**Product**
A self-propelled infrared dryer for long screen-printing tables. It straddles the table, rolls along a track at its sides and dries the ink beneath.

**Who needs it, and why**
- Textile print shops that now wait for ink to dry between colours.
- We sell through dealers, whose fitters install and repair it with ordinary tools and parts they can buy locally.
- Middle price: cost matters, but less than downtime.
- 400 a year.

**Drying**
- 13 kW of heat.
- Prints up to 1000 mm wide; heated width adjustable in steps of 120 mm or less.
- Travel at 2 to 6 m/min, both ways, turning back or stopping at the table's ends.
- Can dwell over a print for up to 8 s with the heat on.

**Must fit**
- Track: two steel angles, 80 x 40 x 4 mm. The 80 mm legs lie flat and point inward; the upright legs are 1353 mm apart inside. Prints lie level with the running face.
- Supply: the customer's enclosed conductor rail, 380/220 V, three phases, neutral and earth. Its tow fork needs two M8 bolts, 40 mm apart.

**Size and mass**
- Over the table, nothing lower than 20 mm above the running face.
- At most 1150 mm along the travel, to park at the table's end.
- At most 450 mm above the running face while running.
- At most 90 kg, for four people to lift between tables.

**Safety and duty**
- Heat goes off by itself within 15 s if the machine stands still.
- Stops within 150 mm from full speed.
- Start and stop buttons within reach from both sides of the table.
- Fingers kept from chains or gears, fan blades and live terminals.
- Withstands a 400 N shove across the table without bending.
- Works whole shifts in a linty shop at up to 40 °C, with water-based inks.

**Design reasoning**

**What the table fixes**

The track sets the width, and the print lies level with the running face, so everything over the table must fit between 20 mm and 450 mm above it. The pieces add up to about 76 kg, 5 kg more than my first budget, so I state 76 kg, or 746 N. On an uneven track two diagonal wheels can carry it all, with up to 60% of it, 450 N, on one.

The first choice is what carries the machine. A heater pan with wheels on it would save a frame, but hot thin sheet would then have to hold the wheels in line. I use a welded frame of 30 x 40 x 2 S235 tube, 1300 x 880, and hang a 1 mm stainless pan inside it on four M8 jack studs. Pan, fans and control box weigh about 45 kg. The box sits to one side, so the two studs there take about 140 N each; on an uneven frame one may take 280 N. Each stud stands 210 mm in from a side rail, so a long rail sees at most 280 N x 0.21 m = 59 N m. Where the stud's bush pierces the tube, the section modulus is 1.7 cm³, so that is 35 MPa. The studs also level the pan, 6 mm down and 4.6 mm up.

**Heat in strips**

Tubes could lie across the table or along it. Across, each would be over a metre of glass, and switching one off would not narrow the heat. I lay twelve quartz tubes of 1080 W along the travel, 100 mm apart, each with its own breaker on the lid. The operator matches the heat to the print by switching outer tubes off. The price is that a dead tube leaves a cold stripe.

The outer tubes are 1100 mm apart, 50 mm beyond the widest print on each side. Between the terminal covers 644 mm of glass shows, so a print gets 6.4 s of heat at 6 m/min and 19 s at 2 m/min.

Above the tubes hangs a reflector of 0.8 mm stainless steel. At 300 K over the pan its corners move 675 mm x 17e-6 x 300 = 3.4 mm. Screwed tight it would buckle, so it hangs loose on sixteen shoulder screws, in slots that point to its middle.

Insulation board above it would keep the pan cool but move no damp air. Six 120 mm mains fans do both jobs: they blow into the pan, cool the reflector's back and leave through 66 slots between the tubes.

**Driving without skew**

A motor on each side would need matching. If one ran 1% slow at 6 m/min, its side would lag 60 mm in a minute and jam the machine against the track. One 20 mm C45 axle drives both wheels instead. A wheel overhangs its bearing by 76 mm, so bending is 450 N x 0.076 m = 34 N m, or 44 MPa.

I allow 60 N for rolling and for towing the collector, 8% of the weight. On a wheel of 62.5 mm radius that takes 3.8 N m. The stock 90 W gearmotor with a 1:75 gearhead may give 20 N m, so it has ample margin. At 18 rpm the 125 mm wheels run at 7.1 m/min; 100 mm wheels would reach only 5.7 and miss the target. If the weight sits over the frame's middle, the driven wheels carry 41% of it, 306 N. At a friction of 0.3 they pull 92 N.

A parallel-shaft gearmotor cannot sit in line with a through axle, so it stands above, on the axle cover. An 06B chain of 32 links joins two 18-tooth sprockets. At 20 N m the chain pulls 20 / 0.0274 = 730 N.

A tray shuts the chain in from below. It goes up past the axle, so each side wall has a slot 26 mm wide. Alone, the slots would leave 20 mm open above the axle, and a finger could get in. Two plates welded under the axle cover, just inside the tray's walls, shut them down to the axle. One stands only 10 mm from the ends of the left bearing's bolts, whose nuts are 11.4 mm high, so the plates' lower corners are cut away to let the nuts on.

Flanged wheels would scrape along the upright legs. I use plain wheels and four guide rollers, 1.5 mm clear of the legs and 826 mm apart along the travel, so skew stays near 0.2°. Slots move each roller 3 mm in or out to suit the track. A 400 N shove on one roller acts 41.5 mm below the middle of its bracket's flat. That is 16.6 N m on a section of 31 x 5 mm beside a slot, or nearly 130 MPa. S235 yields at about 730 N.

A wheel would draw in a finger that lies before it on the track. So each of the four has a 4 mm steel plate before and behind it, welded to the frame and ending 5 mm above the track. The wheels still come off outwards.

**Controls a dealer can repair**

A programmed controller would take less room, but a fitter would need its program. Plug-in relays, clip-on timers and a speed controller with a tachogenerator do the work. The box stands on 68 mm legs, clear of the pan's warm top. A second button box on the other side gives start and stop there.

Heat over a stopped machine is the main danger. Four steel pins in one idler pass a sensor, one every 157 / 4 = 39 mm of travel. One relay trips after 3 s without a pulse, except while the machine dwells. A second trips after 13 s without one, dwelling or not. Either drops both the main and the heater contactor. Three 75 °C cut-outs under the pan's top sit in the same stop chain.

Wires in the pan have glass braid for 450 °C. They cross the pan in stainless trays, 15 mm above the reflector, and rise to the box through one sleeve. Power comes through a five-pole collector at 12 x 4.9 / 3 = 20 A a phase for the heat.

**Making 400 a year**

At this volume press tools do not pay, so sheet pieces are laser-cut and folded, which asks for straight bends and open corners. Rails are sawn tube. Rollers, pins and idlers are turned. Only the wheel hubs are cast, in iron, because rim, web and boss would waste much bar; their polyurethane tyres are moulded on.

The frame is welded and coated first. The axle goes in from below, complete with sprocket and bearings, through open slots in its plates. Motor, chain, guards, wheels and rollers follow. The pan is wired upside down while it is open, then closed with reflector, tubes and covers, and lowered over the jack studs. Fans and box come last. A tube changes from below, with the machine lifted off the track and the terminal covers off, and the breaker row drops out on two screws.

**Against the brief**

- Heat: met, 12 x 1080 W = 12.96 kW.
- Width and steps: met, 1100 mm between outer tubes, steps of 100 mm.
- Speed: 7.1 m/min at the top, met; steady running at 2 m/min to be tested.
- Turning back or stopping at the ends: met as wired, by two end sensors and a mode switch; 300 mm limit bars cover the 100 mm coast.
- Dwell: met, up to 10 s.
- Heat off at standstill: met by the 13 s relay, its tolerance to be tested.
- Stopping: to be tested. There is no brake; I estimate 100 mm.
- Track and tow fork: met; wheels at 614 to 652 mm from the middle, flat legs from 600.5 to 676.5, M8 holes 40 mm apart.
- Shove: met on the frame, 130 MPa in the bracket; on the control box and its legs, to be tested.
- Clearance over the table: met, 24 mm under the sprocket guard.
- Length: met, 1024 mm. Height: met, 395 mm with the signal tower raised.
- Mass: met by estimate, 76 kg.
- Buttons on both sides: met, 181 and 253 mm in from the upright legs.
- Fingers: met for fans, terminals and chain: 6.4 mm gaps over the blades and 11 mm over the glass stop a 12 mm test finger; round the axle, the lower guard leaves 26 / 2 - 20 / 2 = 3 mm at most. The wheels' nip on the track is guarded before and behind each wheel, but a finger can still reach it from the side, which stays open until side plates are drawn.
- Whole shifts at 40 °C, in ink damp: to be tested.
- Lint: open. The fans have no filters and can blow it on to the hot tubes; filters must be added.
- Repair: ordinary tools do; whether dealers can buy the fixed 3 s and 13 s relays locally must be settled before release.
- Price: not costed.

The weak spots are mine. A 1000 mm print gets about an eighth less direct heat at its edges than in its middle, since the tubes end just beyond it; the pan's bright walls return some. If a trial leaves the edges damp, the outer tubes must be stronger. The hot reflector comes within 1 mm of the pan's end walls, and must be cut shorter, and its slots longer, if it measures over 300 K above the pan. The sensor arm sticks out beyond the track and can be knocked; it still needs a bumper.

design.py (build123d, millimetres) builds the pieces and their assembly, and ends with product, the parts list, where each made piece names the folder of its shop programs. Its other words: bodies: what moves as one, the first standing still; joins: how the copies of a body hold; joints: a tree, each at 0 in the pose drawn; couples: gears, screws, belts and cables; rolls: how it runs on the floor; cables: drawn only; order: each copy with the way it comes from, and how far; show: about six seconds of the product at work; along: threaded on before the wire is fixed; yearly: how many are made in a year; spec: the ratings, loads, sizes and flows of such a product; drives: what moves each axis; tools: tool points with their payload. Part 1 of 4:

FILE: design.py
"""Travelling infrared dryer for screen-printing tables, 13 kW. x lies across the table, y is the travel."""

from itertools import pairwise
from math import atan2, cos, degrees, radians, sin, sqrt, tan

from build123d import *


# Clearance holes, the pilot hole for tapping screws in 1.5 sheet, and holes for clinch nuts and standoffs
CLEAR = {3: 3.4, 4: 4.5, 4.2: 4.6, 5: 5.5, 6: 6.6, 8: 9, 10: 11}
PILOT = 3.3
CLINCH = {4: 5.4, 5: 6.4, 6: 8.7}
STANDOFF_HOLE, STANDOFF_H = 7.1, 10
NUT = {3: (5.5, 2.4), 4: (7, 3.2), 5: (8, 4.7), 6: (10, 5.2), 8: (13, 6.8), 10: (16, 8.4)}  # ISO 4032: across flats, height
LOCK_NUT = {6: (9.4, 8, 7), 8: (12.2, 10.4, 9.2), 10: (15, 12.8, 11.4)}  # ISO 7040: collar at its foot and top, height
THIN_NUT = (13, 4)  # ISO 4035 M8
WASHER = {5: (5.3, 10, 0.6), 6: (6.4, 12, 1.6), 8: (8.4, 16, 1.6), 10: (10.5, 20, 2)}  # ISO 7089; the M5 is toothed, DIN 6798
CORNER_GAP = 0.5
EDGE_BREAK = 0.2  # on the cut edges of sheet pieces that are too large for the tumbler

# Frame
FRAME_L, FRAME_W, FRAME_TOP = 1300, 880, 95
TUBE_W, TUBE_H, TUBE_WALL, TUBE_R = 30, 40, 2, 3
FRAME_LOW = FRAME_TOP - TUBE_H
RAIL_X, RAIL_Y = (FRAME_L - TUBE_W) / 2, (FRAME_W - TUBE_W) / 2
BUSHES, BUSH_WALL, BUSH_PLAY, WELD_CHAMFER = {8: 15, 6: 13}, 3, 0.1, 1  # welded through the rails: tapped at the M8 bolts, plain tube at the M6
PLATE_T = 6
COVER_L, COVER_W, COVER_T = 1180, 140, 2
COVER_FRONT, COVER_BACK = 28, 50  # depths of the axle cover's flanges
COVER_Y = FRAME_W / 2
TOW_BOLTS = [(x, -30) for x in (500, 540)]  # two M8 in the rear flange, for the tow fork that comes with the conductor rail

# Drive axle and wheels
WHEEL_D, WHEEL_W, WHEEL_X = 125, 38, 633
AXLE_Y, AXLE_Z, AXLE_D = 505, WHEEL_D / 2, 20
HUB_D, HUB_W, HUB_RIM, HUB_WEB = 109, 34, 7, 8
BOSS_D, BOSS_IN, BOSS_OUT, BOSS_SCREW = 40, 32, HUB_W / 2, -25
TYRE_LIP_D, TYRE_CROWN = 101, 0.6
AXLE_END, AXLE_CHAMFER, HUB_CHAMFER = WHEEL_X + BOSS_OUT, 0.5, 0.5
END_THREAD, END_DRILL = 16, 21
WHEEL_WASHER_D, WHEEL_WASHER_T, WHEEL_SINK = 38, 6, 13.5
KEYS = {6: (3.5, 2.8), 5: (3, 2.3)}  # DIN 6885 keys: depth in the shaft, depth in the hub
AXLE_KEY, MOTOR_KEY, KEY_L = 6, 5, 22
WHEEL_KEY_X = WHEEL_X - 4
UNIT_X, UNIT_BOLTS, UNIT_FLANGE, UNIT_SCREW = 572, 90, 11, 28.5  # UCFL204 flange units
UNIT_RING_D = 30
BEARING_PLATE_LOW, AXLE_SLOT = 30, 24

# Gearmotor (90 frame, four M6 on a 104 circle) and ISO 606 06B chain
PITCH, ROLLER_D, TEETH, SPAN_LINKS = 9.525, 6.35, 18, 7
PITCH_R = PITCH / 2 / sin(radians(180 / TEETH))
SPROCKET_D, TOOTH_W, SEAT_R, TOOTH_CHAMFER = 59, 5.3, 3.25, 0.8
SPROCKET_L, SPROCKET_HUB, SET_SCREW_AT = 25, 40, 17
SPROCKET_X = -521
MOTOR_X, MOTOR_SIZE, MOTOR_L, GEARHEAD_L = -485, 90, 200, 65
SHAFT_D, SHAFT_L, SHAFT_DROP, PILOT_D = 15, 38, 18, 34
SHAFT_Z = AXLE_Z + SPAN_LINKS * PITCH
MOTOR_Z = SHAFT_Z + SHAFT_DROP
MOTOR_BOLTS = [(104 / sqrt(8) * i, 104 / sqrt(8) * j) for i in (-1, 1) for j in (-1, 1)]
TENSION = 4
CHAIN_WINDOW = (34, 76)
GUARD_L, GUARD_W, GUARD_H, GUARD_T = 105, 135, 102, 1.5
GUARD_Y = COVER_Y + GUARD_W / 2
GUARD_PLAY, GUARD_SCREWS = 1.2, [(-45, 25), (-45, 78)]  # from the gearhead's face and above the cover
MOTOR_PLATE_T, MOTOR_PLATE_WING = 4, 70
MOTOR_PLATE_W, MOTOR_PLATE_H = GUARD_W - 2 * GUARD_T - GUARD_PLAY, GUARD_H - 2 * GUARD_T + 0.5
MOTOR_PLATE_Y = GUARD_Y + GUARD_PLAY / 2
SHIELD_X, SHIELD_Z, SHIELD_W, SHIELD_L, SHIELD_H, SHIELD_END = -491, 24, 90, 132, 65, 45  # guard under the axle's sprocket
SHIELD_BACK = COVER_Y + COVER_W - COVER_T
SHIELD_SCREWS = [(s * 28, 34) for s in (-1, 1)]
SLOT_PLATE_PLAY, SLOT_PLATE_LAP = 1, 12  # plates that shut that guard's slots: clear of its walls, and past the chain's window
SLOT_PLATE_FOOT = (25, 12)  # half the width and the height of their narrow lower part, which lets the flange nuts pass
# Finger guards before and behind each wheel. Only over the track do they reach down to NIP_Z; their arms stay clear of the table
NIP_T, NIP_Z, NIP_TOP, NIP_L, NIP_ARM = 4, 5, 38, 76, (30, 26, 64)  # arm: length, lower and upper edge
IDLER_NIP_PLAY = 6  # leaves room for a spanner on the end bracket's bolt

# Idlers and guide rollers, on 608 bearings
BALL_BORE, BALL_D, BALL_W, BALL_GRIP = 8, 22, 7, 0.01
SPACER_D, SPACER_BORE, SPACER_L = 12, 8.2, 8
PIN_HEAD_D, PIN_HEAD_H, PIN_THREAD, PIN_SLOT, PIN_PLAY = 12, 3, 15, (2, 1.4), 0.01  # g6 in the bearings
IDLER_D, IDLER_Y, IDLER_PIN_L, IDLER_ROUND = 50, -352, 49, 3
IDLER_W, IDLER_Z = 2 * BALL_W + SPACER_L, IDLER_D / 2
IDLER_GRIP, LIP_BORE = 0.09, 18  # the lip is trapped between the bearings, so a warm wheel stays on
IDLER_PLATE_W, IDLER_EAR = 40, 10
IDLER_PLATE_X = RAIL_X - TUBE_W / 2
IDLER_X = IDLER_PLATE_X + SPACER_L
TARGETS, TARGET_R, TARGET_D, TARGET_L, TARGET_GRIP, TARGET_GAP = 4, 17.5, 5, 10, 0.1, 1  # pins that the stall sensor counts
STALL_W, STALL_L, STALL_TAIL, STALL_SCREWS = 12, 32, 4, (12, 21)  # a flat sensor between plate and wheel
GUIDE_X, GUIDE_Y, GUIDE_Z, GUIDE_D, GUIDE_H, GUIDE_ROUND, GUIDE_PIN_L = 655, 413, 4, 40, 14, 2, 33
CIRCLIP_D, CIRCLIP_W, CIRCLIP_Z = 23, 1.1, 1.8  # groove for a DIN 472 ring 22 x 1
GUIDE_BOLT_X, GUIDE_T, GUIDE_W = 612, 5, 40
GUIDE_TAIL, GUIDE_WEB, GUIDE_NOSE, GUIDE_EDGE, GUIDE_HOLE = 46, 28, 13, 13, 8.2
GUIDE_PITCH, GUIDE_SET, BLIND_L, BLIND_THREAD, BLIND_DRILL = 30, 3, TUBE_H - TUBE_WALL, 18, 24  # a second screw from below, in a blind bush, keeps each bracket from turning
# The track is two cold-formed angles 80 x 40 x 4 (EN 10162), 1353 between their upright legs, which stand outside. The wheels run on the flat legs, and the rollers 1.5 inside
# the upright ones, at the height drawn: on the track or on a floor, only the wheels carry. On site the slots set each roller 3 in or out
GUIDE_LEG_Z = GUIDE_Z + PIN_HEAD_H + BALL_W + SPACER_L

# Heater pan
PAN_L, PAN_W, PAN_TOP, PAN_T, PAN_R = 1200, 770, 110, 1, 1.5
PAN_DEPTH = 68
HANGER_X, HANGER_W, HANGER_T, HANGER_Z, HANGER_REACH, HANGER_DROP, HANGER_SLOT = 425, 50, 4, 109, 53, 32, 4
HANGER_SCREWS = [(s * 13, 89) for s in (-1, 1)]  # along the wall and above the rail
JACK_TOP, JACK_L, JACK_STOP_Z = 132, 105, 122
FAN_SIZE, FAN_H, FAN_HOLES, FAN_OPENING = 120, 38, 105, 114
FANS = [(x, y) for y in (-195, 195) for x in (-420, 0, 420)]
FAN_SCREWS = [(x + i * FAN_HOLES / 2, y + j * FAN_HOLES / 2) for x, y in FANS for i in (-1, 1) for j in (-1, 1)]
FAN_GUARD_H, FAN_EYE_T = 6.3, 2
FAN_PLUG, FAN_PLUG_Z, FAN_EARTH, GROMMET_HOLE = (-68, 34), 14, (18, 11), 10  # each fan's lead drops through the pan beside it
FAN_GROMMETS = [(x + FAN_PLUG[0], y + FAN_PLUG[1]) for x, y in FANS]
TUBE_COUNT, TUBE_PITCH, QUARTZ_D, HEATER_L, HEATER_Z = 12, 100, 12, 700, 59  # infrared tubes
CAP_D, CAP_L, CLIP_T, CLIP_GRIP = 18, 24, 0.6, 0.3
CLIP_Y = (HEATER_L - CAP_L) / 2
HEATERS = [(k - (TUBE_COUNT - 1) / 2) * TUBE_PITCH for k in range(TUBE_COUNT)]
HOLDER_L, HOLDER_W, HOLDER_H, HOLDER_T, HOLDER_Z = 1192, 88, 24, 2, 76  # holder rails, thick enough to be tapped
BLOCK_L, BLOCK_W, BLOCK_H, BLOCK_POLE, BLOCK_ENTRY, BLOCK_Y, WIRE_HOLE_Y = 30, 20, 16, 7.5, 10, 356, 337  # a porcelain terminal block at each end of each two tubes
BLOCK_XS = [x + TUBE_PITCH / 2 for x in HEATERS[::2]]
CUTOUT_XS, CUTOUT_SCREWS, CUTOUT_T = [x for x, y in FANS if y > 0], 12, 1  # under the pan's top, between each two fans
CUTOUT_STUDS = [(x + s * CUTOUT_SCREWS, 0) for x in CUTOUT_XS for s in (-1, 1)]
REFLECTOR_L, REFLECTOR_W, REFLECTOR_T, REFLECTOR_LIP = 1190, 636, 0.8, 20
# The reflector hangs loose on DIN 923 shoulder screws, in slots that point to its middle. At 300 K over the pan its corners move out 3.4.
SHOULDER_D, SHOULDER_L, SHOULDER_THREAD, REFLECTOR_SLOT = 7, 1, 7, (8, 7.6)
REFLECTOR_Z = HOLDER_Z - SHOULDER_L + REFLECTOR_T
REFLECTOR_SCREWS = [(x, s * 306) for s in (-1, 1) for x in (-575, -200, 200, 575)]
AIR_SLOT, AIR_PITCH, AIR_COUNT = (60, 8), 88, 6
RIB_L, RIB_T, RIB_FLANGE, RIB_SLOT = 650, 2, 28, (44, 9)  # their ends are welded to the holder rails, and leave a way for the wires along each wall
RIB_H = PAN_TOP - PAN_T - HOLDER_Z - HOLDER_T
PLENUM_Z = PAN_TOP - PAN_T - RIB_H / 2
RIB_FOOT, RIB_SCREWS = -RIB_FLANGE + RIB_T, (-2 * AIR_PITCH, 2 * AIR_PITCH)
# Trays under the pan's top carry the leads 15 above the reflector and screen them from it; leads join in the gaps, and none hangs free for over 120
LEAD_D, WIDE_TRAY, NARROW_TRAY, LEAD_TRAY_FLANGE, LEAD_TRAY_LIP = 5, (100, 44), (190, 24), 14, 10
LEAD_TRAY_DROP = RIB_H / 2 + LEAD_D / 2
WIDE_TRAY_XS, FAN_TRAY_Y = (-415, -290, -140, 5, 155, 425), 60
HEAT_TRAY_X, HEAT_TRAY_YS = 492, (-220, 0, 220)
# A slack braid joins a stud on the reflector to one on the far holder rail, which stands through a notch in the reflector's edge
BOND_RAIL_Y, BOND_STUD_Y, BOND_NOTCH, BOND_NOTCH_R = 309, 275, (56, 18), 4
TRAY_W, TRAY_H, TRAY_NOTCH, TRAY_Z = 62, 18, 15, PAN_TOP - PAN_DEPTH  # terminal covers
TRAY_LIP = HOLDER_Z - TRAY_Z - 1
TRAY_SCREWS = [(x, 50) for x in (-350, 0, 350)]

# Control box
BOX_X, BOX_Y, BOX_L, BOX_W, BOX_T = 417, -30, 280, 380, 2
LEG_D, LEG_H, LEG_THREAD, LEG_DRILL = 14, 68, 18, 24
LEGS = [(i * 119, j * 168) for i in (-1, 1) for j in (-1, 1)]
BOX_Z, BOX_H, SLOPE = PAN_TOP + LEG_H, 186, 9.5
SKIRT, SEAM, RIM_W = 15, 2, 12
GASKET_SIZE, GASKET_INSET, SEAL_GAP, SEAL_W = 6, 6, 4.2, 13
LID_L = BOX_L / cos(radians(SLOPE))
RIM_HIGH = BOX_H - SKIRT - SEAM
RIM_LOW = RIM_HIGH - BOX_L * tan(radians(SLOPE))
HINGES, HINGE_L, HINGE_D, HINGE_T, LID_OPEN = (-130, 0, 130), 50, 7, 1.5, 110
HINGE_Z, HINGE_SCREWS, HINGE_UP, HINGE_DOWN = RIM_HIGH + SEAM / 2, (-18, 18), 8, 12
HASP_Z, HASP_SCREWS, HASP_T = RIM_LOW + SEAM + 7, (-12, 12), 1.5
STAPLE_DROP, STAPLE_SCREWS = 34, (-12, 12)
SOCKET_AT, SOCKET_SIZE, SOCKET_T, SOCKET_DEPTH, SOCKET_HOLE, SOCKET_SCREWS = (-68, 77), 86, 12, 15, 46, (-30, 30)
SOCKET_FLANGE, SOCKET_FACE, SOCKET_PRY = 4, 48, (9, 6)
FAN_SWITCHES, FAN_SWITCH_HOLE = [(x, 80) for x in (-38, 0, 38)], 10.5
MODULE, BREAKER_U, BREAKER_NOSE = 18, 72, 45  # DIN 43880 modules
BREAKER_RAIL = 46
DISPLAY_U, DISPLAY_HOLE = 149, 45.4  # IEC 61554 cut-out for a 48 x 48 instrument
BUTTON_U, BUTTON_PITCH, BUTTON_HOLE, ROCKER_HOLE = 222, 50, 22.3, (19.3, 13)  # IEC 60947-5-1 holes for 22 mm buttons
STOP_V, LEFT_V, RIGHT_V, ROCKER_V, SELECTOR_V = (k * BUTTON_PITCH for k in range(-2, 3))
DIN_L, BREAKER_RAIL_L, DIN_H, DIN_T, DIN_SCREWS = 300, 290, 7.5, 1, (-135, 135)  # EN 60715 rail, 35 x 7.5
DIN_X, DIN_Y, DIN_SLOT = (-79, 81), -8, (15, 5.2)
STRAP_W, STRAP_T, STRAP_FOOT = 20, 1.5, 20  # breaker brackets
STRAP_H = BREAKER_RAIL + DIN_H - DIN_T - BOX_T
PANEL_L, PANEL_W, PANEL_T, PANEL_WINDOW = 246, 346, 1.5, (54, 250)  # mounting plate
STANDOFFS = [(i * 100, j * 165) for i in (-1, 1) for j in (-1, 1)]
BOX_DUCT_Y, BOX_DUCT_L, BOX_DUCT_SCREWS = 158, 180, (-60, 60)
CAPACITOR_AT = (0, -160)
STRIP_POLES, STRIP_PITCH, STRIP_DECKS, RELAY_W = 18, 6, [(32, 24), (20, 44)], 30  # double-deck terminals: half the length and the height of each deck
SLEEVE_Y, SLEEVE_D, SLEEVE_SPIGOT, SLEEVE_BORE, SLEEVE_NOSE = -80, 36, 32, 26, 4  # wire sleeve
GLAND_SIZES = {25: (15, 30, 26), 20: (13, 24, 22), 12: (6, 15, 18)}  # cable, across flats, height
GLANDS = {25: [(0, -28)], 20: [(0, 30)], 12: [(x, y) for y in (58, 80, 102, 124) for x in (-11, 11)]}
BOX_EARTH, PAN_EARTH, FRAME_EARTH_Y, LUG_L, LUG_T = (-12, 2), (480, 42), 255, 15, 0.8  # earth points

# On the pan's top and the side rails
DUCT_X, DUCT_L, DUCT_SIZE, DUCT_T, DUCT_PITCH, DUCT_SCREWS = -60, 780, 30, 1.5, 12, (-280, 0, 380)
DUCT_FIXINGS = [(DUCT_X + x, 0) for x in DUCT_SCREWS]
REMOTE_X, REMOTE_Y, REMOTE_W, REMOTE_L, REMOTE_BASE, REMOTE_LID, REMOTE_PITCH = -424, -12, 72, 140, 26, 30, 37
BRIDGE_W, BRIDGE_H, BRIDGE_T, BRIDGE_FOOT = 50, 58, 2, 22
BRIDGE_SCREWS, REMOTE_SCREWS, REMOTE_OUTLET, REMOTE_WALL = (-REMOTE_L / 2 - 13, REMOTE_L / 2 + 13), (-25, 25), (0, 48), 2.5
TOWER_AT, TOWER_H, TOWER_D, TOWER_L, TOWER_SCREWS = (250, 283), 27, 50, 258, (-22, 22)
TIER, TIER_RING, LENS_FLUTES = 55, 7, 12
RIBS = [-208, TOWER_AT[0], BOX_X + LEGS[0][0], BOX_X + LEGS[-1][0]]
WIRE_CLIP_X, WIRE_CLIP_Z, WIRE_CLIPS = RAIL_X - TUBE_W / 2 - 5, 70, (-270, -60, 150)
SENSOR_D, SENSOR_L, SENSOR_HEAD, SENSOR_NUT = 18, 74, 13, (24, 4)  # IEC 60947-5-2, M18 x 1
END_SENSOR_Y, END_SENSOR_H, END_BOLT_Y = 278, 19, 371
END_BRACKET_L, END_BRACKET_H, END_BRACKET_W, END_BRACKET_T = 106, 33, 28, 2
ARM_Y, ARM_ANGLE, ARM_REACH, ARM_W, ARM_T = -8, 45, 56, 28, 4
PADDLE_L, PADDLE_W, PADDLE_Z, PADDLE_BOLT, PADDLE_SLOT, PADDLE_EYE = 102, 36, 69, 11, 46, 73
ARM_SWING, PADDLE_SWING = 51, 94  # each way from square to the rail, until the paddle meets it
COLLECTOR_AT, COLLECTOR_ANGLE = (34, -266), 5
LOOSE_SENSOR_AT, LOOSE_SENSOR_ANGLE = (414, -229), -17

CUT = Mode.SUBTRACT
LOW = (Align.CENTER, Align.CENTER, Align.MIN)
FROM_BASE = (Align.CENTER, Align.MIN)
SIDES = (-1, 1)
X, Y, Z, NX, NY, NZ = (1, 0, 0), (0, 1, 0), (0, 0, 1), (-1, 0, 0), (0, -1, 0), (0, 0, -1)


def folded(points, t, r):
    """Section of a folded strip. The points run along one face, the metal lies to their left, r is the inside radius."""
    face = [Vector(*p) for p in points]
    ways = [(b - a).normalized() for a, b in pairwise(face)]
    left = [Vector(-w.Y, w.X) for w in ways]
    back = [face[0] + left[0] * t, *(p + (a + b) * (t / (1 + a.dot(b))) for p, (a, b) in zip(face[1:], pairwise(left))), face[-1] + left[-1] * t]
    with BuildSketch() as section:
        with BuildLine():
            Polyline(*face, *back[::-1], close=True)
        make_face()
        for p, q, (a, b) in zip(face[1:], back[1:], pairwise(ways)):
            inner, outer = (q, p) if a.cross(b).Z > 0 else (p, q)
            fillet(section.vertices().sort_by_distance(inner)[0], r)
            fillet(section.vertices().sort_by_distance(outer)[0], r + t)
    return section.sketch


def outline(points):
    """A closed figure; a third number rounds that corner."""
    with BuildSketch() as figure:
        with BuildLine():
            Polyline(*(p[:2] for p in points), close=True)
        make_face()
        for p in points:
            if len(p) > 2:
                fillet(figure.vertices().sort_by_distance((*p[:2], 0))[0], p[2])
    return figure.sketch


def turned(points, mode=Mode.ADD):
    """Revolves a profile of (radius, z) about the z axis."""
    revolve(Plane.XZ * outline(points), Axis.Z, mode=mode)


def slab(x0, x1, y0, y1, z0, z1, mode=Mode.ADD):
    with Locations(((x0 + x1) / 2, (y0 + y1) / 2, (z0 + z1) / 2)):
        Box(abs(x1 - x0), abs(y1 - y0), abs(z1 - z0), mode=mode)


def rod(d, z0, z1, points=((0, 0),), plane=Plane.XY, mode=Mode.ADD):
    """Round bars along the plane's normal, from z0 to z1."""
    with BuildSketch(plane.offset(z0)) as sketch:
        with Locations(*points):
            Circle(d / 2)
    extrude(sketch.sketch, z1 - z0, mode=mode)


def holes(d, z0, z1, points=((0, 0),), plane=Plane.XY):
    rod(d, z0, z1, points, plane, CUT)


def keyway(bore, key):
    """How far a hub's keyway reaches from the axis."""
    return bore / 2 + KEYS[key][1]


# ---- Frame


def mitred_tube(length, hole_sizes, from_below=()):
    """Along x, its outer side at -y, its underside at z = 0. The holes from below pass only the lower wall."""
    with BuildPart() as part:
        with BuildSketch(Plane.YZ):
            with Locations((0, TUBE_H / 2)):
                RectangleRounded(TUBE_W, TUBE_H, TUBE_R)
                RectangleRounded(TUBE_W - 2 * TUBE_WALL, TUBE_H - 2 * TUBE_WALL, TUBE_R - TUBE_WALL, mode=CUT)
        extrude(amount=length / 2, both=True)
        for s in SIDES:
            split(bisect_by=Plane((s * (length - TUBE_W) / 2, 0, 0), z_dir=(-s, -1, 0)))
        for z, out, sizes in ((TUBE_H, Z, hole_sizes), (0, NZ, [*hole_sizes, *from_below])):
            for x, d in sizes:
                with Locations(Plane((x, 0, z), z_dir=out)):
                    CounterSinkHole(d / 2, d / 2 + WELD_CHAMFER, 2 * TUBE_WALL, 90)  # for a bush's weld, dressed flush
    return part.part


LONG_RAIL_HOLES = [(s * x, BUSHES[8] + BUSH_PLAY) for s in SIDES for x in (HANGER_X, GUIDE_BOLT_X)]
BLIND_HOLES = [(s * (GUIDE_BOLT_X - GUIDE_PITCH), BUSHES[8] + BUSH_PLAY) for s in SIDES]
LEFT_RAIL_HOLES = [(s * END_BOLT_Y, BUSHES[6] + BUSH_PLAY) for s in SIDES]
RIGHT_RAIL_HOLES = [(ARM_Y, BUSHES[6] + BUSH_PLAY)]


def make_long_rail():
    return mitred_tube(FRAME_L, LONG_RAIL_HOLES, BLIND_HOLES)


def make_left_rail():
    return mitred_tube(FRAME_W, LEFT_RAIL_HOLES)


def make_right_rail():
    return mitred_tube(FRAME_W, RIGHT_RAIL_HOLES)


def bush(bolt, bore):
    """Keeps the bolt from crushing the rail."""
    with BuildPart() as part:
        Cylinder(BUSHES[bolt] / 2, TUBE_H, align=LOW)
        Hole(bore / 2)
    return part.part


def make_long_rail_bush():
    """Tapped M8: it makes a fixed stud of the bolt."""
    return bush(8, 8)


def make_blind_bush():
    """It stops against the rail's upper wall, is welded into the lower one, and is tapped M8 from below."""
    with BuildPart() as part:
        Cylinder(BUSHES[8] / 2, BLIND_L, align=LOW)
        with Locations(Plane.XY.reverse()):
            Hole(4, BLIND_THREAD)
            Hole(3.4, BLIND_DRILL)
    return part.part


def make_side_rail_bush():
    return bush(6, BUSHES[6] - 2 * BUSH_WALL)


def make_axle_cover():
    with BuildPart() as part:
        section = folded([(COVER_W, -COVER_BACK), (COVER_W, 0), (0, 0), (0, -COVER_FRONT)], COVER_T, COVER_T)
        extrude(Plane.YZ * section, COVER_L / 2, both=True)
        with BuildSketch():
            with Locations((SPROCKET_X + TOOTH_W / 2, AXLE_Y - COVER_Y)):
                RectangleRounded(*CHAIN_WINDOW, 5)  # way for the chain
        extrude(amount=-COVER_T, mode=CUT)
        holes(CLEAR[5], -COVER_W, COVER_T - COVER_W, [(SHIELD_X + x, SHIELD_Z + z - FRAME_TOP) for x, z in SHIELD_SCREWS], Plane.XZ)
        holes(CLEAR[8], -COVER_W, COVER_T - COVER_W, TOW_BOLTS, Plane.XZ)
    return part.part


def make_bearing_plate():
    """Its origin is on the axle. The slot lets the whole axle go in from below."""
    front, back = COVER_Y - AXLE_Y, COVER_Y + COVER_W - COVER_T - AXLE_Y
    top, step, low = (z - AXLE_Z for z in (FRAME_TOP - COVER_T, FRAME_TOP - COVER_FRONT - 1, BEARING_PLATE_LOW))
    nip = COVER_T + 1
    with BuildPart() as part:
        with BuildSketch():
            add(outline([(front, low, 10), (back, low, 10), (back, top - nip), (back - nip, top), (front + COVER_T + nip, top), (front + COVER_T, top - nip), (front + COVER_T, step), (front, step)]))
            with Locations((0, low)):
                SlotCenterToCenter(-2 * low, AXLE_SLOT, rotation=90, mode=CUT)
            with GridLocations(UNIT_BOLTS, 0, 2, 1):
                Circle(CLEAR[10] / 2, mode=CUT)
        extrude(amount=PLATE_T)
    return part.part


STALL_HOLES = [(x, TARGET_R) for x in STALL_SCREWS]


def make_idler_plate():
    """Its origin is on the idler's pin. The stall sensor lies on its outer face, which screens it from the tubes and the hot air."""
    half, top, ear = IDLER_PLATE_W / 2, FRAME_TOP - 1 - IDLER_Z, IDLER_PLATE_W / 2 + IDLER_EAR
    low, high = TARGET_R - IDLER_EAR, TARGET_R + IDLER_EAR
    with BuildPart() as part:
        extrude(outline([(-half, -15, 8), (half, -15, 8), (half, low - IDLER_EAR), (ear, low, 3), (ear, high, 3), (half, high, 3), (half, top, 2), (-half, top, 2)]), PLATE_T)
        holes(BALL_BORE + 0.4, 0, PLATE_T)
        holes(3, 0, PLATE_T, STALL_HOLES)
    return part.part


def make_motor_bracket():
    """A channel that stands on the axle cover; the gearhead bears on its face at x = 0."""
    half, shift = MOTOR_PLATE_W / 2, AXLE_Y - MOTOR_PLATE_Y
    with BuildPart() as part:
        extrude(folded([(-MOTOR_PLATE_WING, -half), (0, -half), (0, half), (-MOTOR_PLATE_WING, half)], MOTOR_PLATE_T, MOTOR_PLATE_T), MOTOR_PLATE_H, dir=Z)
        with BuildSketch(Plane.YZ):
            with Locations(*((shift + y, MOTOR_Z - FRAME_TOP + z) for y, z in MOTOR_BOLTS)):
                SlotCenterToCenter(TENSION, CLEAR[6], rotation=90)
            with Locations((shift, SHAFT_Z - FRAME_TOP)):
                SlotCenterToCenter(TENSION, PILOT_D + 0.5, rotation=90)
        extrude(amount=-MOTOR_PLATE_T, mode=CUT)
        holes(4, -half, -half + MOTOR_PLATE_T, GUARD_SCREWS, Plane.XZ)
    return part.part


def make_chain_guard():
    """Its open end is at x = 0, its lower edge at z = 0."""
    half, reach = GUARD_W / 2, 2 * GUARD_T
    with BuildPart() as part:
        extrude(Plane.YZ * folded([(half, 0), (half, GUARD_H), (-half, GUARD_H), (-half, 0)], GUARD_T, GUARD_T), GUARD_L - reach, dir=NX)
        extrude(Plane.XZ * folded([(0, GUARD_H), (-GUARD_L, GUARD_H), (-GUARD_L, 0)], GUARD_T, GUARD_T), half - reach, both=True)
        inside = half - GUARD_T - CORNER_GAP
        slab(-GUARD_L, -GUARD_L + GUARD_T, -inside, inside, 0, GUARD_H - reach)
        for s in SIDES:
            slab(-GUARD_L, 0, s * half, s * (half - GUARD_T), 0, GUARD_H - reach)
        holes(CLEAR[5], -half, -half + GUARD_T, GUARD_SCREWS, Plane.XZ)
    return part.part


def make_sprocket_guard():
    """A tray that shuts the chain in from below; its underside is at z = 0, its screwed end at y = 0."""
    half, reach = SHIELD_W / 2, 2 * COVER_T
    with BuildPart() as part:
        extrude(Plane.XZ.offset(reach) * folded([(-half, SHIELD_H), (-half, 0), (half, 0), (half, SHIELD_H)], COVER_T, COVER_T), SHIELD_L - 2 * reach, dir=NY)
        extrude(Plane.YZ * folded([(-SHIELD_L, SHIELD_END), (-SHIELD_L, 0), (0, 0), (0, SHIELD_END)], COVER_T, COVER_T), half - reach, both=True)
        with BuildSketch(Plane.YZ):
            with Locations((AXLE_Y - SHIELD_BACK, SHIELD_H)):
                SlotCenterToCenter(2 * (SHIELD_Z + SHIELD_H - AXLE_Z), AXLE_SLOT + 2, rotation=90)
        extrude(amount=half, both=True, mode=CUT)
        holes(CLINCH[5], 0, COVER_T, SHIELD_SCREWS, Plane.XZ)
    return part.part


def make_slot_plate():
    """Hangs from the axle cover inside a wall of the sprocket guard, and shuts its slot down to the axle. Its origin is on the axle."""
    half, top = CHAIN_WINDOW[1] / 2 + SLOT_PLATE_LAP, FRAME_TOP - COVER_T - AXLE_Z
    foot, step = SLOT_PLATE_FOOT
    with BuildPart() as part:
        with BuildSketch():
            add(outline([(-foot, 0), (foot, 0), (foot, step), (half, step), (half, top), (-half, top), (-half, step), (-foot, step)]))
            Circle(AXLE_SLOT / 2, mode=CUT)  # the axle goes in from below
        extrude(amount=COVER_T)
    return part.part


def make_wheel_guard():
    """Stands out along x from a bearing plate; z = 0 is the running face."""
    arm, low, high = NIP_ARM
    with BuildPart() as part:
        section = outline([(0, low), (arm, low), (arm, NIP_Z), (NIP_L, NIP_Z, 5), (NIP_L, NIP_TOP, 5), (arm, NIP_TOP), (arm, high), (0, high)])
        extrude(Plane.XZ * section, NIP_T / 2, both=True)
    return part.part


def make_idler_guard():
    """Hangs from a side rail; z = 0 is the running face."""
    with BuildPart() as part:
        slab(-IDLER_W / 2, IDLER_W / 2, -NIP_T / 2, NIP_T / 2, NIP_Z, FRAME_LOW)
    return part.part


# ---- Drive

AXLE_KEYS = [-WHEEL_KEY_X, WHEEL_KEY_X, SPROCKET_X + SPROCKET_L / 2]


def make_axle():
    """Ground h7 bar, a sliding fit in the H7 bores of wheels, sprocket and bearings."""
    with BuildPart() as part:
        Cylinder(AXLE_D / 2, 2 * AXLE_END)
        chamfer(part.edges().filter_by(GeomType.CIRCLE), AXLE_CHAMFER)
        for s in SIDES:
            with Locations(Plane((0, 0, s * AXLE_END), z_dir=(0, 0, s))):
                Hole(3, END_THREAD)
                Hole(2.5, END_DRILL)
        with BuildSketch(Plane.YZ.offset(AXLE_D / 2 - KEYS[AXLE_KEY][0])):
            with Locations(*((0, z) for z in AXLE_KEYS)):
                SlotOverall(KEY_L, AXLE_KEY, rotation=90)
        extrude(amount=AXLE_KEY, mode=CUT)
    return part.part


def sprocket(bore, key):
    """A stock sprocket with a finished bore. Teeth from z = 0, the hub above them."""
    roller, seat, flank = Vector(PITCH_R, 0), SEAT_R, PITCH - SEAT_R
    centre = roller.rotate(Axis.Z, 360 / TEETH)
    start = roller + (centre - roller).normalized() * seat
    tip = centre + (start - centre).rotate(Axis.Z, 40)
    below = lambda p: (p.X, -p.Y)
    r, hub, c = SPROCKET_D / 2, SPROCKET_HUB / 2, 0.5
    with BuildPart() as part:
        turned([(bore / 2 + c, 0), (r - 3, 0), (r, TOOTH_CHAMFER), (r, TOOTH_W - TOOTH_CHAMFER), (r - 3, TOOTH_W), (hub, TOOTH_W), (hub, SPROCKET_L - c), (hub - c, SPROCKET_L),
                (bore / 2 + c, SPROCKET_L), (bore / 2, SPROCKET_L - c), (bore / 2, c)])
        with BuildSketch(mode=Mode.PRIVATE) as gap:
            with BuildLine():
                RadiusArc(tip, start, flank)
                ThreePointArc(start, (PITCH_R - seat, 0), below(start))
                RadiusArc(below(start), below(tip), flank)
                Line(below(tip), tip)
            make_face()
        with BuildSketch():
            with PolarLocations(0, TEETH):
                add(gap.sketch)
        extrude(amount=TOOTH_W, mode=CUT)
        slab(0, keyway(bore, key), -key / 2, key / 2, 0, SPROCKET_L, CUT)
        holes(6, -hub, 0, [(0, SET_SCREW_AT)], Plane.XZ)
    return part.part


def make_axle_sprocket():
    return sprocket(AXLE_D, AXLE_KEY)


def make_motor_sprocket():
    return sprocket(SHAFT_D, MOTOR_KEY)


def hub_profile(stock=0, bore=AXLE_D):
    """Half section of the wheel hub, outer side up; stock is added on the machined faces."""
    lean, rim, boss, web = tan(radians(3)), HUB_D / 2 - HUB_RIM, BOSS_D / 2, HUB_WEB / 2
    points = []
    for s, high in ((-1, BOSS_IN + stock), (1, BOSS_OUT + stock)):
        side = HUB_W / 2 + stock
        face = [(bore / 2, s * high), (boss - lean * (high - web), s * high), (boss, s * web, 3), (rim, s * web, 3), (rim + lean * (side - web), s * side), (HUB_D / 2 + stock, s * side)]
        points += face if s < 0 else face[::-1]
    return points


def make_wheel_hub():
    with BuildPart() as part:
        turned(hub_profile())
        chamfer(part.edges().filter_by(GeomType.CIRCLE).filter_by(lambda e: abs(e.radius - AXLE_D / 2) < 0.01), HUB_CHAMFER)
        slab(0, keyway(AXLE_D, AXLE_KEY), -AXLE_KEY / 2, AXLE_KEY / 2, -BOSS_IN, BOSS_OUT, CUT)
        holes(6, -BOSS_D / 2, 0, [(0, BOSS_SCREW)], Plane.XZ)
    return part.part


def make_tyre():
    """Polyurethane, moulded round the hub's rim."""
    r, half, lip, rim = WHEEL_D / 2, WHEEL_W / 2, TYRE_LIP_D / 2, HUB_W / 2
    with BuildPart() as part:
        turned([(lip, -rim), (lip + 0.2, -half), (r - TYRE_CROWN, -half, 3), (r, 0), (r - TYRE_CROWN, half, 3), (lip + 0.2, half), (lip, rim), (HUB_D / 2, rim), (HUB_D / 2, -rim)])
    return part.part


def make_wheel_washer():
    with BuildPart() as part:
        Cylinder(WHEEL_WASHER_D / 2, WHEEL_WASHER_T, align=LOW)
        chamfer(part.edges().sort_by(Axis.Z)[-1], 1)
        with Locations((0, 0, WHEEL_WASHER_T)):
            CounterSinkHole(CLEAR[6] / 2, WHEEL_SINK / 2, counter_sink_angle=90)  # for an ISO 10642 M6 head
    return part.part


# ---- Idlers and guide rollers


def make_idler():
    """Its inner face is at z = 0."""
    r, seat, lip, c = IDLER_D / 2, (BALL_D - IDLER_GRIP) / 2, LIP_BORE / 2, 0.5
    with BuildPart() as part:
        turned([(seat + c, 0), (r, 0, IDLER_ROUND), (r, IDLER_W, IDLER_ROUND), (seat + c, IDLER_W), (seat, IDLER_W - c), (seat, IDLER_W - BALL_W), (lip, IDLER_W - BALL_W), (lip, BALL_W), (seat, BALL_W), (seat, c)])
        with Locations(Plane.XY.reverse()), PolarLocations(TARGET_R, TARGETS):
            Hole((TARGET_D - TARGET_GRIP) / 2, TARGET_L + 0.5)
    return part.part


def make_guide_roller():
    r, seat, lip, c, floor = GUIDE_D / 2, (BALL_D - BALL_GRIP) / 2, LIP_BORE / 2, 0.5, PIN_HEAD_H + BALL_W
    with BuildPart() as part:
        turned([(seat + c, 0), (r, 0, GUIDE_ROUND), (r, GUIDE_H, GUIDE_ROUND), (lip, GUIDE_H), (lip, floor), (seat, floor), (seat, c)])
        holes(CIRCLIP_D, CIRCLIP_Z, CIRCLIP_Z + CIRCLIP_W)
    return part.part


def pin(length):
    """The head bears at z = 0; the shank points to -z and ends in an M8 thread."""
    r, head, c = (BALL_BORE - PIN_PLAY) / 2, PIN_HEAD_D / 2, 0.8
    with BuildPart() as part:
        turned([(0, -length), (r - c, -length), (r, c - length), (r, 0), (head, 0), (head, PIN_HEAD_H - 0.5), (head - 0.5, PIN_HEAD_H), (0, PIN_HEAD_H)])
        slab(-head, head, -PIN_SLOT[0] / 2, PIN_SLOT[0] / 2, PIN_HEAD_H - PIN_SLOT[1], PIN_HEAD_H, CUT)
    return part.part


def make_idler_pin():
    return pin(IDLER_PIN_L)


def make_guide_pin():
    return pin(GUIDE_PIN_L)


def make_spacer():
    with BuildPart() as part:
        Cylinder(SPACER_D / 2, SPACER_L, align=LOW)
        Hole(SPACER_BORE / 2)
    return part.part


def make_guide_bracket():
    """Its origin is on its bolt. It is screwed flat under the frame, and yields only at a side push of 730 N on the roller."""
    drop, roller = GUIDE_LEG_Z + GUIDE_T - FRAME_LOW, (GUIDE_X - GUIDE_BOLT_X, GUIDE_Y - RAIL_Y)
    with BuildPart() as part:
        section = folded([(roller[0] + GUIDE_NOSE, drop), (GUIDE_WEB, drop), (GUIDE_WEB, 0), (-GUIDE_TAIL, 0)], GUIDE_T, GUIDE_T)
        extrude(Plane.XZ.offset(-GUIDE_EDGE) * section, GUIDE_W, dir=NY)
        fillet(part.edges().filter_by(Axis.Z).group_by(Axis.X)[-1], 6)
        with BuildSketch():
            with Locations((0, 0), (-GUIDE_PITCH, 0)):
                SlotCenterToCenter(2 * GUIDE_SET, CLEAR[8])
        extrude(amount=-GUIDE_T, mode=CUT)
        holes(GUIDE_HOLE, drop - GUIDE_T, drop, [roller])
    return part.part


def make_guide_bracket_left():
    with BuildPart() as part:
        add(make_guide_bracket())
        mirror(about=Plane.XZ, mode=Mode.REPLACE)
    return part.part


# ---- Heater pan


def make_pan():
    """An upturned tray; its top is at z = 0."""
    a, b, reach, low = PAN_L / 2, PAN_W / 2, PAN_R + PAN_T, -PAN_DEPTH
    with BuildPart() as part:
        extrude(Plane.XZ * folded([(a, low), (a, 0), (-a, 0), (-a, low)], PAN_T, PAN_R), b - reach, both=True)
        extrude(Plane.YZ * folded([(b, low), (b, 0), (-b, 0), (-b, low)], PAN_T, PAN_R), a - reach, both=True)
        inside = b - PAN_T - CORNER_GAP
        for s in SIDES:
            slab(s * a, s * (a - PAN_T), -inside, inside, low, -reach)
            slab(-a, a, s * b, s * (b - PAN_T), low, -reach)
        holes(FAN_OPENING, -PAN_T, 0, FANS)
        holes(CLINCH[4], -PAN_T, 0, FAN_SCREWS + DUCT_FIXINGS)
        holes(GROMMET_HOLE, -PAN_T, 0, FAN_GROMMETS)
        holes(3, -PAN_T, 0, CUTOUT_STUDS)
        holes(CLEAR[8], -PAN_T, 0, [(BOX_X + x, BOX_Y + y) for x, y in LEGS])
        holes(SLEEVE_SPIGOT + 0.4, -PAN_T, 0, [(BOX_X, BOX_Y + SLEEVE_Y)])
        holes(CLINCH[5], -PAN_T, 0, [*((REMOTE_X, REMOTE_Y + y) for y in BRIDGE_SCREWS), PAN_EARTH])
        holes(CLEAR[6], -PAN_T, 0, [(TOWER_AT[0], TOWER_AT[1] + y) for y in TOWER_SCREWS])
        holes(CLEAR[6], -b, b, [(s * HANGER_X + x, z - PAN_TOP) for s in SIDES for x, z in HANGER_SCREWS], Plane.XZ)
        holes(CLEAR[4], -b, b, [(x, z - PAN_TOP) for x, z in TRAY_SCREWS], Plane.XZ)
    return part.part


def make_pan_rib():
    """A Z section under the pan's top; the box legs and the signal tower are screwed through its upper flange. Its foot ties the two holder rails together."""
    web = -RIB_FLANGE / 2
    with BuildPart() as part:
        extrude(Plane.XZ * folded([(-web, 0), (web, 0), (web, RIB_T - RIB_H), (web + RIB_FOOT, RIB_T - RIB_H)], RIB_T, RIB_T), RIB_L / 2, both=True)
        holes(CLEAR[8], -RIB_T, 0, [(0, BOX_Y + y) for _, y in LEGS[:2]])
        holes(CLINCH[5], -RIB_T, 0, [(0, TOWER_AT[1] + y) for y in TOWER_SCREWS])
        holes(5, -RIB_H, RIB_T - RIB_H, [(RIB_FOOT, y) for y in RIB_SCREWS])
        with BuildSketch(Plane.YZ.offset(web)):
            with Locations((BOX_Y + SLEEVE_Y, -RIB_H / 2)):
                SlotOverall(*RIB_SLOT)  # way for the leads of fans and cut-outs
        extrude(amount=RIB_T, mode=CUT)
    return part.part


def lead_tray(length, width):
    """Along x, its flange spot-welded to the pan at z = 0. The leads are laid in over its lip, at -y."""
    inside, floor = width / 2 - PAN_T, -LEAD_TRAY_DROP
    with BuildPart() as part:
        section = folded([(width / 2 + LEAD_TRAY_FLANGE, 0), (inside, 0), (inside, floor), (-inside, floor), (-inside, floor + LEAD_TRAY_LIP)], PAN_T, PAN_R)
        extrude(Plane.YZ * section, length / 2, both=True)
    return part.part


def make_wide_lead_tray():
    return lead_tray(*WIDE_TRAY)


def make_narrow_lead_tray():
    return lead_tray(*NARROW_TRAY)


PAN_WALL = PAN_W / 2 - PAN_T
HOLDER_THREADS = {4: [*((x, CLIP_Y - PAN_WALL) for x in HEATERS), *((x, BLOCK_Y - PAN_WALL) for x in BLOCK_XS)], 5: [(x, y - PAN_WALL) for x, y in REFLECTOR_SCREWS if y > 0]}


def make_holder_rail():
    """An angle on the pan's long wall; its underside is at z = 0, the wall at y = 0. The tubes' wires lie on it, in the fans' air."""
    with BuildPart() as part:
        extrude(Plane.YZ * folded([(-HOLDER_W, 0), (0, 0), (0, HOLDER_H)], HOLDER_T, HOLDER_T), HOLDER_L / 2, both=True)
        for thread_d, points in HOLDER_THREADS.items():
            holes(thread_d, 0, HOLDER_T, points)
        holes(GROMMET_HOLE, 0, HOLDER_T, [(x, WIRE_HOLE_Y - PAN_WALL) for x in BLOCK_XS])
        holes(CLINCH[6], 0, HOLDER_T, [(s * HANGER_X + x, z - HOLDER_Z) for s in SIDES for x, z in HANGER_SCREWS], Plane.XZ)
    return part.part


RIB_FIXINGS = [(x + RIB_FOOT, y) for x in RIBS for y in RIB_SCREWS]


def make_reflector():
    """The fans' air cools its back and leaves warm through the slots, so the pan needs no insulation."""
    a = REFLECTOR_L / 2
    with BuildPart() as part:
        extrude(Plane.XZ * folded([(a, -REFLECTOR_LIP), (a, 0), (-a, 0), (-a, -REFLECTOR_LIP)], REFLECTOR_T, PAN_R), REFLECTOR_W / 2, both=True)
        with BuildSketch():
            with GridLocations(TUBE_PITCH, AIR_PITCH, TUBE_COUNT - 1, AIR_COUNT):
                SlotOverall(*AIR_SLOT, rotation=90)
            for x, y in REFLECTOR_SCREWS + RIB_FIXINGS:
                with Locations((x, y)):
                    SlotCenterToCenter(*REFLECTOR_SLOT, rotation=degrees(atan2(y, x)))
            with Locations((0, REFLECTOR_W / 2)):
                RectangleRounded(BOND_NOTCH[0], 2 * BOND_NOTCH[1], BOND_NOTCH_R)
        extrude(amount=-REFLECTOR_T, mode=CUT)
    return part.part


def make_terminal_cover():
    """A channel under the tubes' ends; its underside is at z = 0, the pan's wall at y = 0.
    Its notched lip shuts fingers out, and is the tubes' end stop: the glass passes the notch, and the cap, 3 away, does not."""
    with BuildPart() as part:
        extrude(Plane.YZ * folded([(-TRAY_W, TRAY_LIP), (-TRAY_W, 0), (0, 0), (0, TRAY_H)], PAN_T, PAN_R), HOLDER_L / 2 - 2, both=True)
        with BuildSketch(Plane.XZ.offset(TRAY_W)):
            with Locations(*((x, TRAY_LIP) for x in HEATERS)):
                SlotCenterToCenter(2 * (TRAY_Z + TRAY_LIP - HEATER_Z), TRAY_NOTCH, rotation=90)
        extrude(amount=-PAN_T, mode=CUT)
        holes(CLINCH[4], 0, PAN_T, [(x, z - TRAY_Z) for x, z in TRAY_SCREWS], Plane.XZ)
    return part.part


def make_hanger():
    """Its top is at z = 0, the pan's wall at y = 0. The slots take up the welded frame's errors."""
    with BuildPart() as part:
        extrude(Plane.YZ * folded([(HANGER_REACH, 0), (0, 0), (0, -HANGER_DROP)], HANGER_T, HANGER_T), HANGER_W / 2, both=True)
        fillet(part.edges().filter_by(Axis.Z).group_by(Axis.Y)[-1], 5)
        with BuildSketch():
            with Locations((0, RAIL_Y - PAN_W / 2)):
                SlotCenterToCenter(HANGER_SLOT, CLEAR[8], rotation=90)
        extrude(amount=-HANGER_T, mode=CUT)
        with BuildSketch(Plane.XZ):
            with Locations(*((x, z - HANGER_Z) for x, z in HANGER_SCREWS)):
                SlotCenterToCenter(HANGER_SLOT, CLEAR[6])
        extrude(amount=-HANGER_T, mode=CUT)
    return part.part


# ---- Control box


def rim_plane(z):
    """The plane that slopes down from the hinge wall at the height z, in the box's coordinates."""
    return Plane((-BOX_L / 2, 0, z), x_dir=(cos(radians(SLOPE)), 0, -sin(radians(SLOPE))), z_dir=(sin(radians(SLOPE)), 0, cos(radians(SLOPE))))


BOX_HINGE_HOLES = [(y + dy, HINGE_Z - HINGE_DOWN) for y in HINGES for dy in HINGE_SCREWS]
BOX_STAPLE_HOLES = [(0, HASP_Z - STAPLE_DROP + z) for z in STAPLE_SCREWS]


def make_box_shell():
    """Floor, hinge wall and hasp wall, with their rims; the floor's underside is at z = 0."""
    a, fall = BOX_L / 2, RIM_W * tan(radians(SLOPE))
    with BuildPart() as part:
        section = folded([(RIM_W - a, RIM_HIGH - fall), (-a, RIM_HIGH), (-a, 0), (a, 0), (a, RIM_LOW), (a - RIM_W, RIM_LOW + fall)], BOX_T, BOX_T)
        extrude(Plane.XZ * section, BOX_W / 2 - BOX_T, both=True)
        holes(CLEAR[8], 0, BOX_T, LEGS)
        holes(STANDOFF_HOLE, 0, BOX_T, STANDOFFS)
        holes(SLEEVE_SPIGOT + 0.4, 0, BOX_T, [(0, SLEEVE_Y)])
        for size, points in GLANDS.items():
            holes(size + 0.4, 0, BOX_T, points)
        holes(5, 0, BOX_T, [BOX_EARTH])
        holes(4, -a, BOX_T - a, BOX_HINGE_HOLES, Plane.YZ)
        holes(3, a - BOX_T, a, BOX_STAPLE_HOLES, Plane.YZ)
    return part.part


def box_side():
    """The near wall with its rim; its outer face is at y = 0."""
    a, reach = BOX_L / 2, 2 * BOX_T
    under = reach / cos(radians(SLOPE))
    with BuildPart() as part:
        extrude(Plane.XZ * outline([(-a, 0, reach), (a, 0, reach), (a, RIM_LOW - under), (-a, RIM_HIGH - under)]), BOX_T, dir=Y)
        rim = rim_plane(RIM_HIGH)
        across = Plane(rim.origin, x_dir=Y, z_dir=rim.x_dir).offset(RIM_W + 1)
        extrude(across * folded([(RIM_W, 0), (0, 0), (0, -2 * reach)], BOX_T, BOX_T), LID_L - 2 * RIM_W - 2, dir=rim.x_dir)
    return part.part


def make_socket_wall():
    with BuildPart() as part:
        add(box_side())
        with BuildSketch(Plane.XZ):
            with Locations(SOCKET_AT):
                RectangleRounded(SOCKET_HOLE, SOCKET_HOLE, 3)
                with Locations(*((x, 0) for x in SOCKET_SCREWS)):
                    Circle(CLINCH[4] / 2)  # fixings of an 86 socket
        extrude(amount=-BOX_T, mode=CUT)
    return part.part


def make_switch_wall():
    with BuildPart() as part:
        add(box_side())
        mirror(about=Plane.XZ, mode=Mode.REPLACE)
        holes(FAN_SWITCH_HOLE, 0, BOX_T, FAN_SWITCHES, Plane.XZ)
    return part.part


LID_SKIRT = Plane((0, 0, 0), x_dir=Y, z_dir=(cos(radians(SLOPE)), 0, sin(radians(SLOPE))))
LID_HINGE_HOLES = [(y + dy, HINGE_Z + HINGE_UP - BOX_H) for y in HINGES for dy in HINGE_SCREWS]
LID_HASP_HOLES = [(y, HASP_Z - BOX_H) for y in HASP_SCREWS]

def make_lid():
    """x runs down the slope from the hinge edge; its top is at z = 0. The skirts hang plumb."""
    b, reach = BOX_W / 2, 2 * BOX_T
    lean, drop, slant = SKIRT * sin(radians(SLOPE)), SKIRT * cos(radians(SLOPE)), tan(radians(SLOPE))
    with BuildPart() as part:
        extrude(Plane.XZ * folded([(LID_L + lean, -drop), (LID_L, 0), (0, 0), (lean, -drop)], BOX_T, BOX_T), b - reach, both=True)
        start, end = reach * tan(radians(45 + SLOPE / 2)), LID_L - reach * tan(radians(45 - SLOPE / 2))
        extrude(Plane.YZ.offset(start) * folded([(b, -drop), (b, 0), (-b, 0), (-b, -drop)], BOX_T, BOX_T), end - start, dir=X)
        wing = outline([(reach * slant, -reach), (lean, -drop), (LID_L + lean, -drop), (LID_L + reach * slant, -reach)])
        for s in SIDES:
            extrude(Plane.XZ.offset(s * b) * wing, BOX_T, dir=(0, s, 0))
        with BuildSketch():
            with Locations((BREAKER_U, 0)):
                Rectangle(BREAKER_NOSE + 1, TUBE_COUNT * MODULE + 1)
            with Locations((DISPLAY_U, 0)):
                Rectangle(DISPLAY_HOLE, DISPLAY_HOLE)
            with Locations(*((BUTTON_U, v) for v in (STOP_V, LEFT_V, RIGHT_V, SELECTOR_V))):
                Circle(BUTTON_HOLE / 2)
            with Locations((BUTTON_U, ROCKER_V)):
                Rectangle(*ROCKER_HOLE)
        extrude(amount=-BOX_T, mode=CUT)
        holes(4, 0, BOX_T, LID_HINGE_HOLES, LID_SKIRT)
        holes(3, BOX_L - BOX_T, BOX_L, LID_HASP_HOLES, LID_SKIRT)
    return part.part


SEAL_DROP = (SKIRT + SEAM) * cos(radians(SLOPE)) - SEAL_GAP


def make_seal_frame():
    """Welded inside the lid's skirts, it presses the gasket on the flat of the rims. Its underside is at z = 0."""
    length, width = LID_L - 2 * BOX_T - 0.5, BOX_W - 2 * BOX_T - 0.1
    with BuildPart() as part:
        with BuildSketch():
            RectangleRounded(length, width, 1)
            RectangleRounded(length - 2 * SEAL_W, width - 2 * SEAL_W, 4, mode=CUT)
        extrude(amount=BOX_T)
    return part.part


def make_breaker_bracket():
    """A Z strap under the lid. Its origin is over its screw; its foot lies in the DIN rail."""
    web = STRAP_FOOT / 2
    with BuildPart() as part:
        extrude(Plane.YZ * folded([(web + STRAP_FOOT, 0), (web, 0), (web, STRAP_T - STRAP_H), (-web, STRAP_T - STRAP_H)], STRAP_T, STRAP_T), STRAP_W / 2, both=True)
        holes(CLINCH[4], -STRAP_H, STRAP_T - STRAP_H)
        holes(5, -web - STRAP_T, -web, [(0, -STRAP_H / 2)], Plane.XZ)  # for the lid's earth stud
    return part.part


def make_mounting_plate():
    with BuildPart() as part:
        with BuildSketch():
            Rectangle(PANEL_L, PANEL_W)
            with Locations(*LEGS):
                Rectangle(18, 18, mode=CUT)  # way for the key to the leg screws
            with Locations((0, DIN_Y + 20)):
                RectangleRounded(*PANEL_WINDOW, 8, mode=CUT)  # round the glands and the wire sleeve
        extrude(amount=PANEL_T)
        holes(CLEAR[4], 0, PANEL_T, STANDOFFS)
        holes(PILOT, 0, PANEL_T, [*((x, DIN_Y + y) for x in DIN_X for y in DIN_SCREWS), *((x, BOX_DUCT_Y) for x in BOX_DUCT_SCREWS), CAPACITOR_AT])
    return part.part


def make_box_leg():
    with BuildPart() as part:
        Cylinder(LEG_D / 2, LEG_H, align=LOW)
        chamfer(part.edges().filter_by(GeomType.CIRCLE), 0.5)
        with Locations(Plane.XY.reverse(), Plane.XY.offset(LEG_H)):
            Hole(4, LEG_THREAD)
            Hole(3.4, LEG_DRILL)
    return part.part


def make_wire_sleeve():
    """Trapped between pan and box, with a spigot in each; its mouths are eased for the wires."""
    r, spigot, bore = SLEEVE_D / 2, SLEEVE_SPIGOT / 2, SLEEVE_BORE / 2
    end = [(bore, 1 - SLEEVE_NOSE), (bore + 1, -SLEEVE_NOSE), (spigot - 0.5, -SLEEVE_NOSE), (spigot, 0.5 - SLEEVE_NOSE), (spigot, 0), (r, 0)]
    with BuildPart() as part:
        turned([*end, *((x, LEG_H - z) for x, z in end[::-1])])
    return part.part


# ---- Brackets


def make_button_bridge():
    a = REMOTE_L / 2
    with BuildPart() as part:
        section = folded([(a + BRIDGE_FOOT, BRIDGE_T), (a, BRIDGE_T), (a, BRIDGE_H), (-a, BRIDGE_H), (-a, BRIDGE_T), (-a - BRIDGE_FOOT, BRIDGE_T)], BRIDGE_T, BRIDGE_T)
        extrude(Plane.YZ * section, BRIDGE_W / 2, both=True)
        holes(CLEAR[5], 0, BRIDGE_T, [(0, y) for y in BRIDGE_SCREWS])
        holes(CLINCH[4], BRIDGE_H - BRIDGE_T, BRIDGE_H, [(0, y) for y in REMOTE_SCREWS])
        holes(20, BRIDGE_H - BRIDGE_T, BRIDGE_H, [REMOTE_OUTLET])  # round the button box's gland
    return part.part


def make_end_bracket():
    """Carries an end sensor. On site it is swung out square, and the sensor turned round in its eye, to pass alongside the limit bar."""
    with BuildPart() as part:
        extrude(Plane.YZ * folded([(0, END_BRACKET_H), (0, 0), (END_BRACKET_L, 0)], END_BRACKET_T, END_BRACKET_T), END_BRACKET_W / 2, both=True)
        fillet(part.edges().filter_by(Axis.Y).group_by(Axis.Z)[-1], 6)
        fillet(part.edges().filter_by(Axis.Z).group_by(Axis.Y)[-1], 4)
        holes(SENSOR_D + 0.4, -END_BRACKET_T, 0, [(0, END_SENSOR_H)], Plane.XZ)
        with BuildSketch():
            with Locations((0, END_BOLT_Y - END_SENSOR_Y - 15)):
                SlotCenterToCenter(30, CLEAR[6], rotation=90)
        extrude(amount=END_BRACKET_T, mode=CUT)
    return part.part


def make_sensor_arm():
    with BuildPart() as part:
        with BuildSketch():
            with Locations((ARM_REACH / 2, 0)):
                RectangleRounded(ARM_REACH + 22, ARM_W, 3)
        extrude(amount=ARM_T)
        holes(CLEAR[6], 0, ARM_T, [(0, 0), (ARM_REACH, 0)])
    return part.part


def make_sensor_paddle():
    """Takes the position sensor in its eye; its origin is on the drop bolt."""
    with BuildPart() as part:
        with BuildSketch():
            with Locations((PADDLE_L / 2 - PADDLE_BOLT, 0)):
                RectangleRounded(PADDLE_L, PADDLE_W, 2)
            with Locations((PADDLE_SLOT / 2, 0)):
                SlotCenterToCenter(PADDLE_SLOT, CLEAR[6], mode=CUT)
        extrude(amount=ARM_T)
        holes(SENSOR_D + 0.4, 0, ARM_T, [(PADDLE_EYE, 0)])
    return part.part


# ---- Standard parts


def hexagon(flats, z0, z1, crown=True):
    with BuildPart() as part:
        extrude(Plane.XY.offset(z0) * outline([(flats / sqrt(3) * cos(radians(a)), flats / sqrt(3) * sin(radians(a))) for a in range(0, 360, 60)]), z1 - z0, dir=Z)
        if crown:
            r, c = flats / 2, min(flats * 0.07, (z1 - z0) / 3)
            turned([(0, z0), (r - 0.05, z0), (r * 1.17, z0 + c), (r * 1.17, z1 - c), (r - 0.05, z1), (0, z1)], Mode.INTERSECT)
    return part.part


def shank(d, length, point=0.6):
    turned([(0, -length), (max(d / 2 - point, 0.4), -length), (d / 2, point - length), (d / 2, 0), (0, 0)])


def make_nut(d, flats=None, height=None):
    flats, height = (flats, height) if flats else NUT[d]
    with BuildPart() as part:
        add(hexagon(flats, 0, height))
        holes(d, 0, height)
    return part.part


def make_lock_nut(d):
    foot, top, height = LOCK_NUT[d]
    with BuildPart() as part:
        add(make_nut(d))
        turned([(d / 2, NUT[d][1]), (foot / 2, NUT[d][1]), (top / 2, height), (d / 2, height)])
    return part.part


def make_circlip():
    with BuildPart() as part:
        with BuildSketch():
            Circle(CIRCLIP_D / 2)
            with Locations((0.5, 0)):
                Circle(9, mode=CUT)
            with Locations(*((8.6, s * 3.6) for s in SIDES)):
                Circle(2.1)
                Circle(1, mode=CUT)
            with Locations((10, 0)):
                Rectangle(6, 3, mode=CUT)
        extrude(amount=1)
    return part.part


def make_ring(bore, outside, height):
    with BuildPart() as part:
        rod(outside, 0, height)
        holes(bore, 0, height)
    return part.part


def make_hex_bolt(d, length):
    with BuildPart() as part:
        shank(d, length)
        add(hexagon(NUT[d][0], 0, {4: 2.8, 6: 4, 8: 5.3, 10: 6.4}[d]))
    return part.part


def make_cap_screw(d, length):
    with BuildPart() as part:
        shank(d, length)
        rod(10, 0, d)
        add(hexagon(5, 2.7, d, False), mode=CUT)
    return part.part


def make_button_screw(d, length):
    head, high, key = {6: (10.5, 3.3, 4), 8: (14, 4.4, 5)}[d]
    with BuildPart() as part:
        shank(d, length)
        turned([(0, 0), (head / 2, 0), (head / 2, high * 0.15), (head * 0.45, high * 0.4), (head * 0.35, high * 0.75), (key * 0.6, high), (0, high)])
        add(hexagon(key, high * 0.4, high, False), mode=CUT)
    return part.part


def make_countersunk_screw(d, length):
    with BuildPart() as part:
        shank(d, length)
        turned([(0, -3.72), (d / 2, -3.72), (6.72, 0), (0, 0)])
        add(hexagon(4, -2.6, 0, False), mode=CUT)
    return part.part


def make_pan_screw(d, length, tapping=False):
    head, high = {3: (5.6, 2.4), 4: (8, 3.1), 4.2: (8, 3.5), 5: (9.5, 3.7)}[d]
    with BuildPart() as part:
        shank(d, length, 0.8 * d if tapping else 0.5)
        turned([(0, 0), (head / 2, 0), (head / 2, high, high * 0.55), (0, high)])
        for a, b in ((d / 2, d / 10), (d / 10, d / 2)):
            slab(-a, a, -b, b, high * 0.45, high, CUT)
    return part.part


def make_shoulder_screw(shoulder):
    """DIN 923 M5; the shoulder bears at z = 0."""
    with BuildPart() as part:
        shank(5, SHOULDER_THREAD, 0.5)
        turned([(0, 0), (SHOULDER_D / 2, 0), (SHOULDER_D / 2, shoulder), (5.5, shoulder), (5.5, shoulder + 2.7, 0.5), (0, shoulder + 2.7)])
        slab(-5.5, 5.5, -0.6, 0.6, shoulder + 1.4, shoulder + 2.7, CUT)
    return part.part
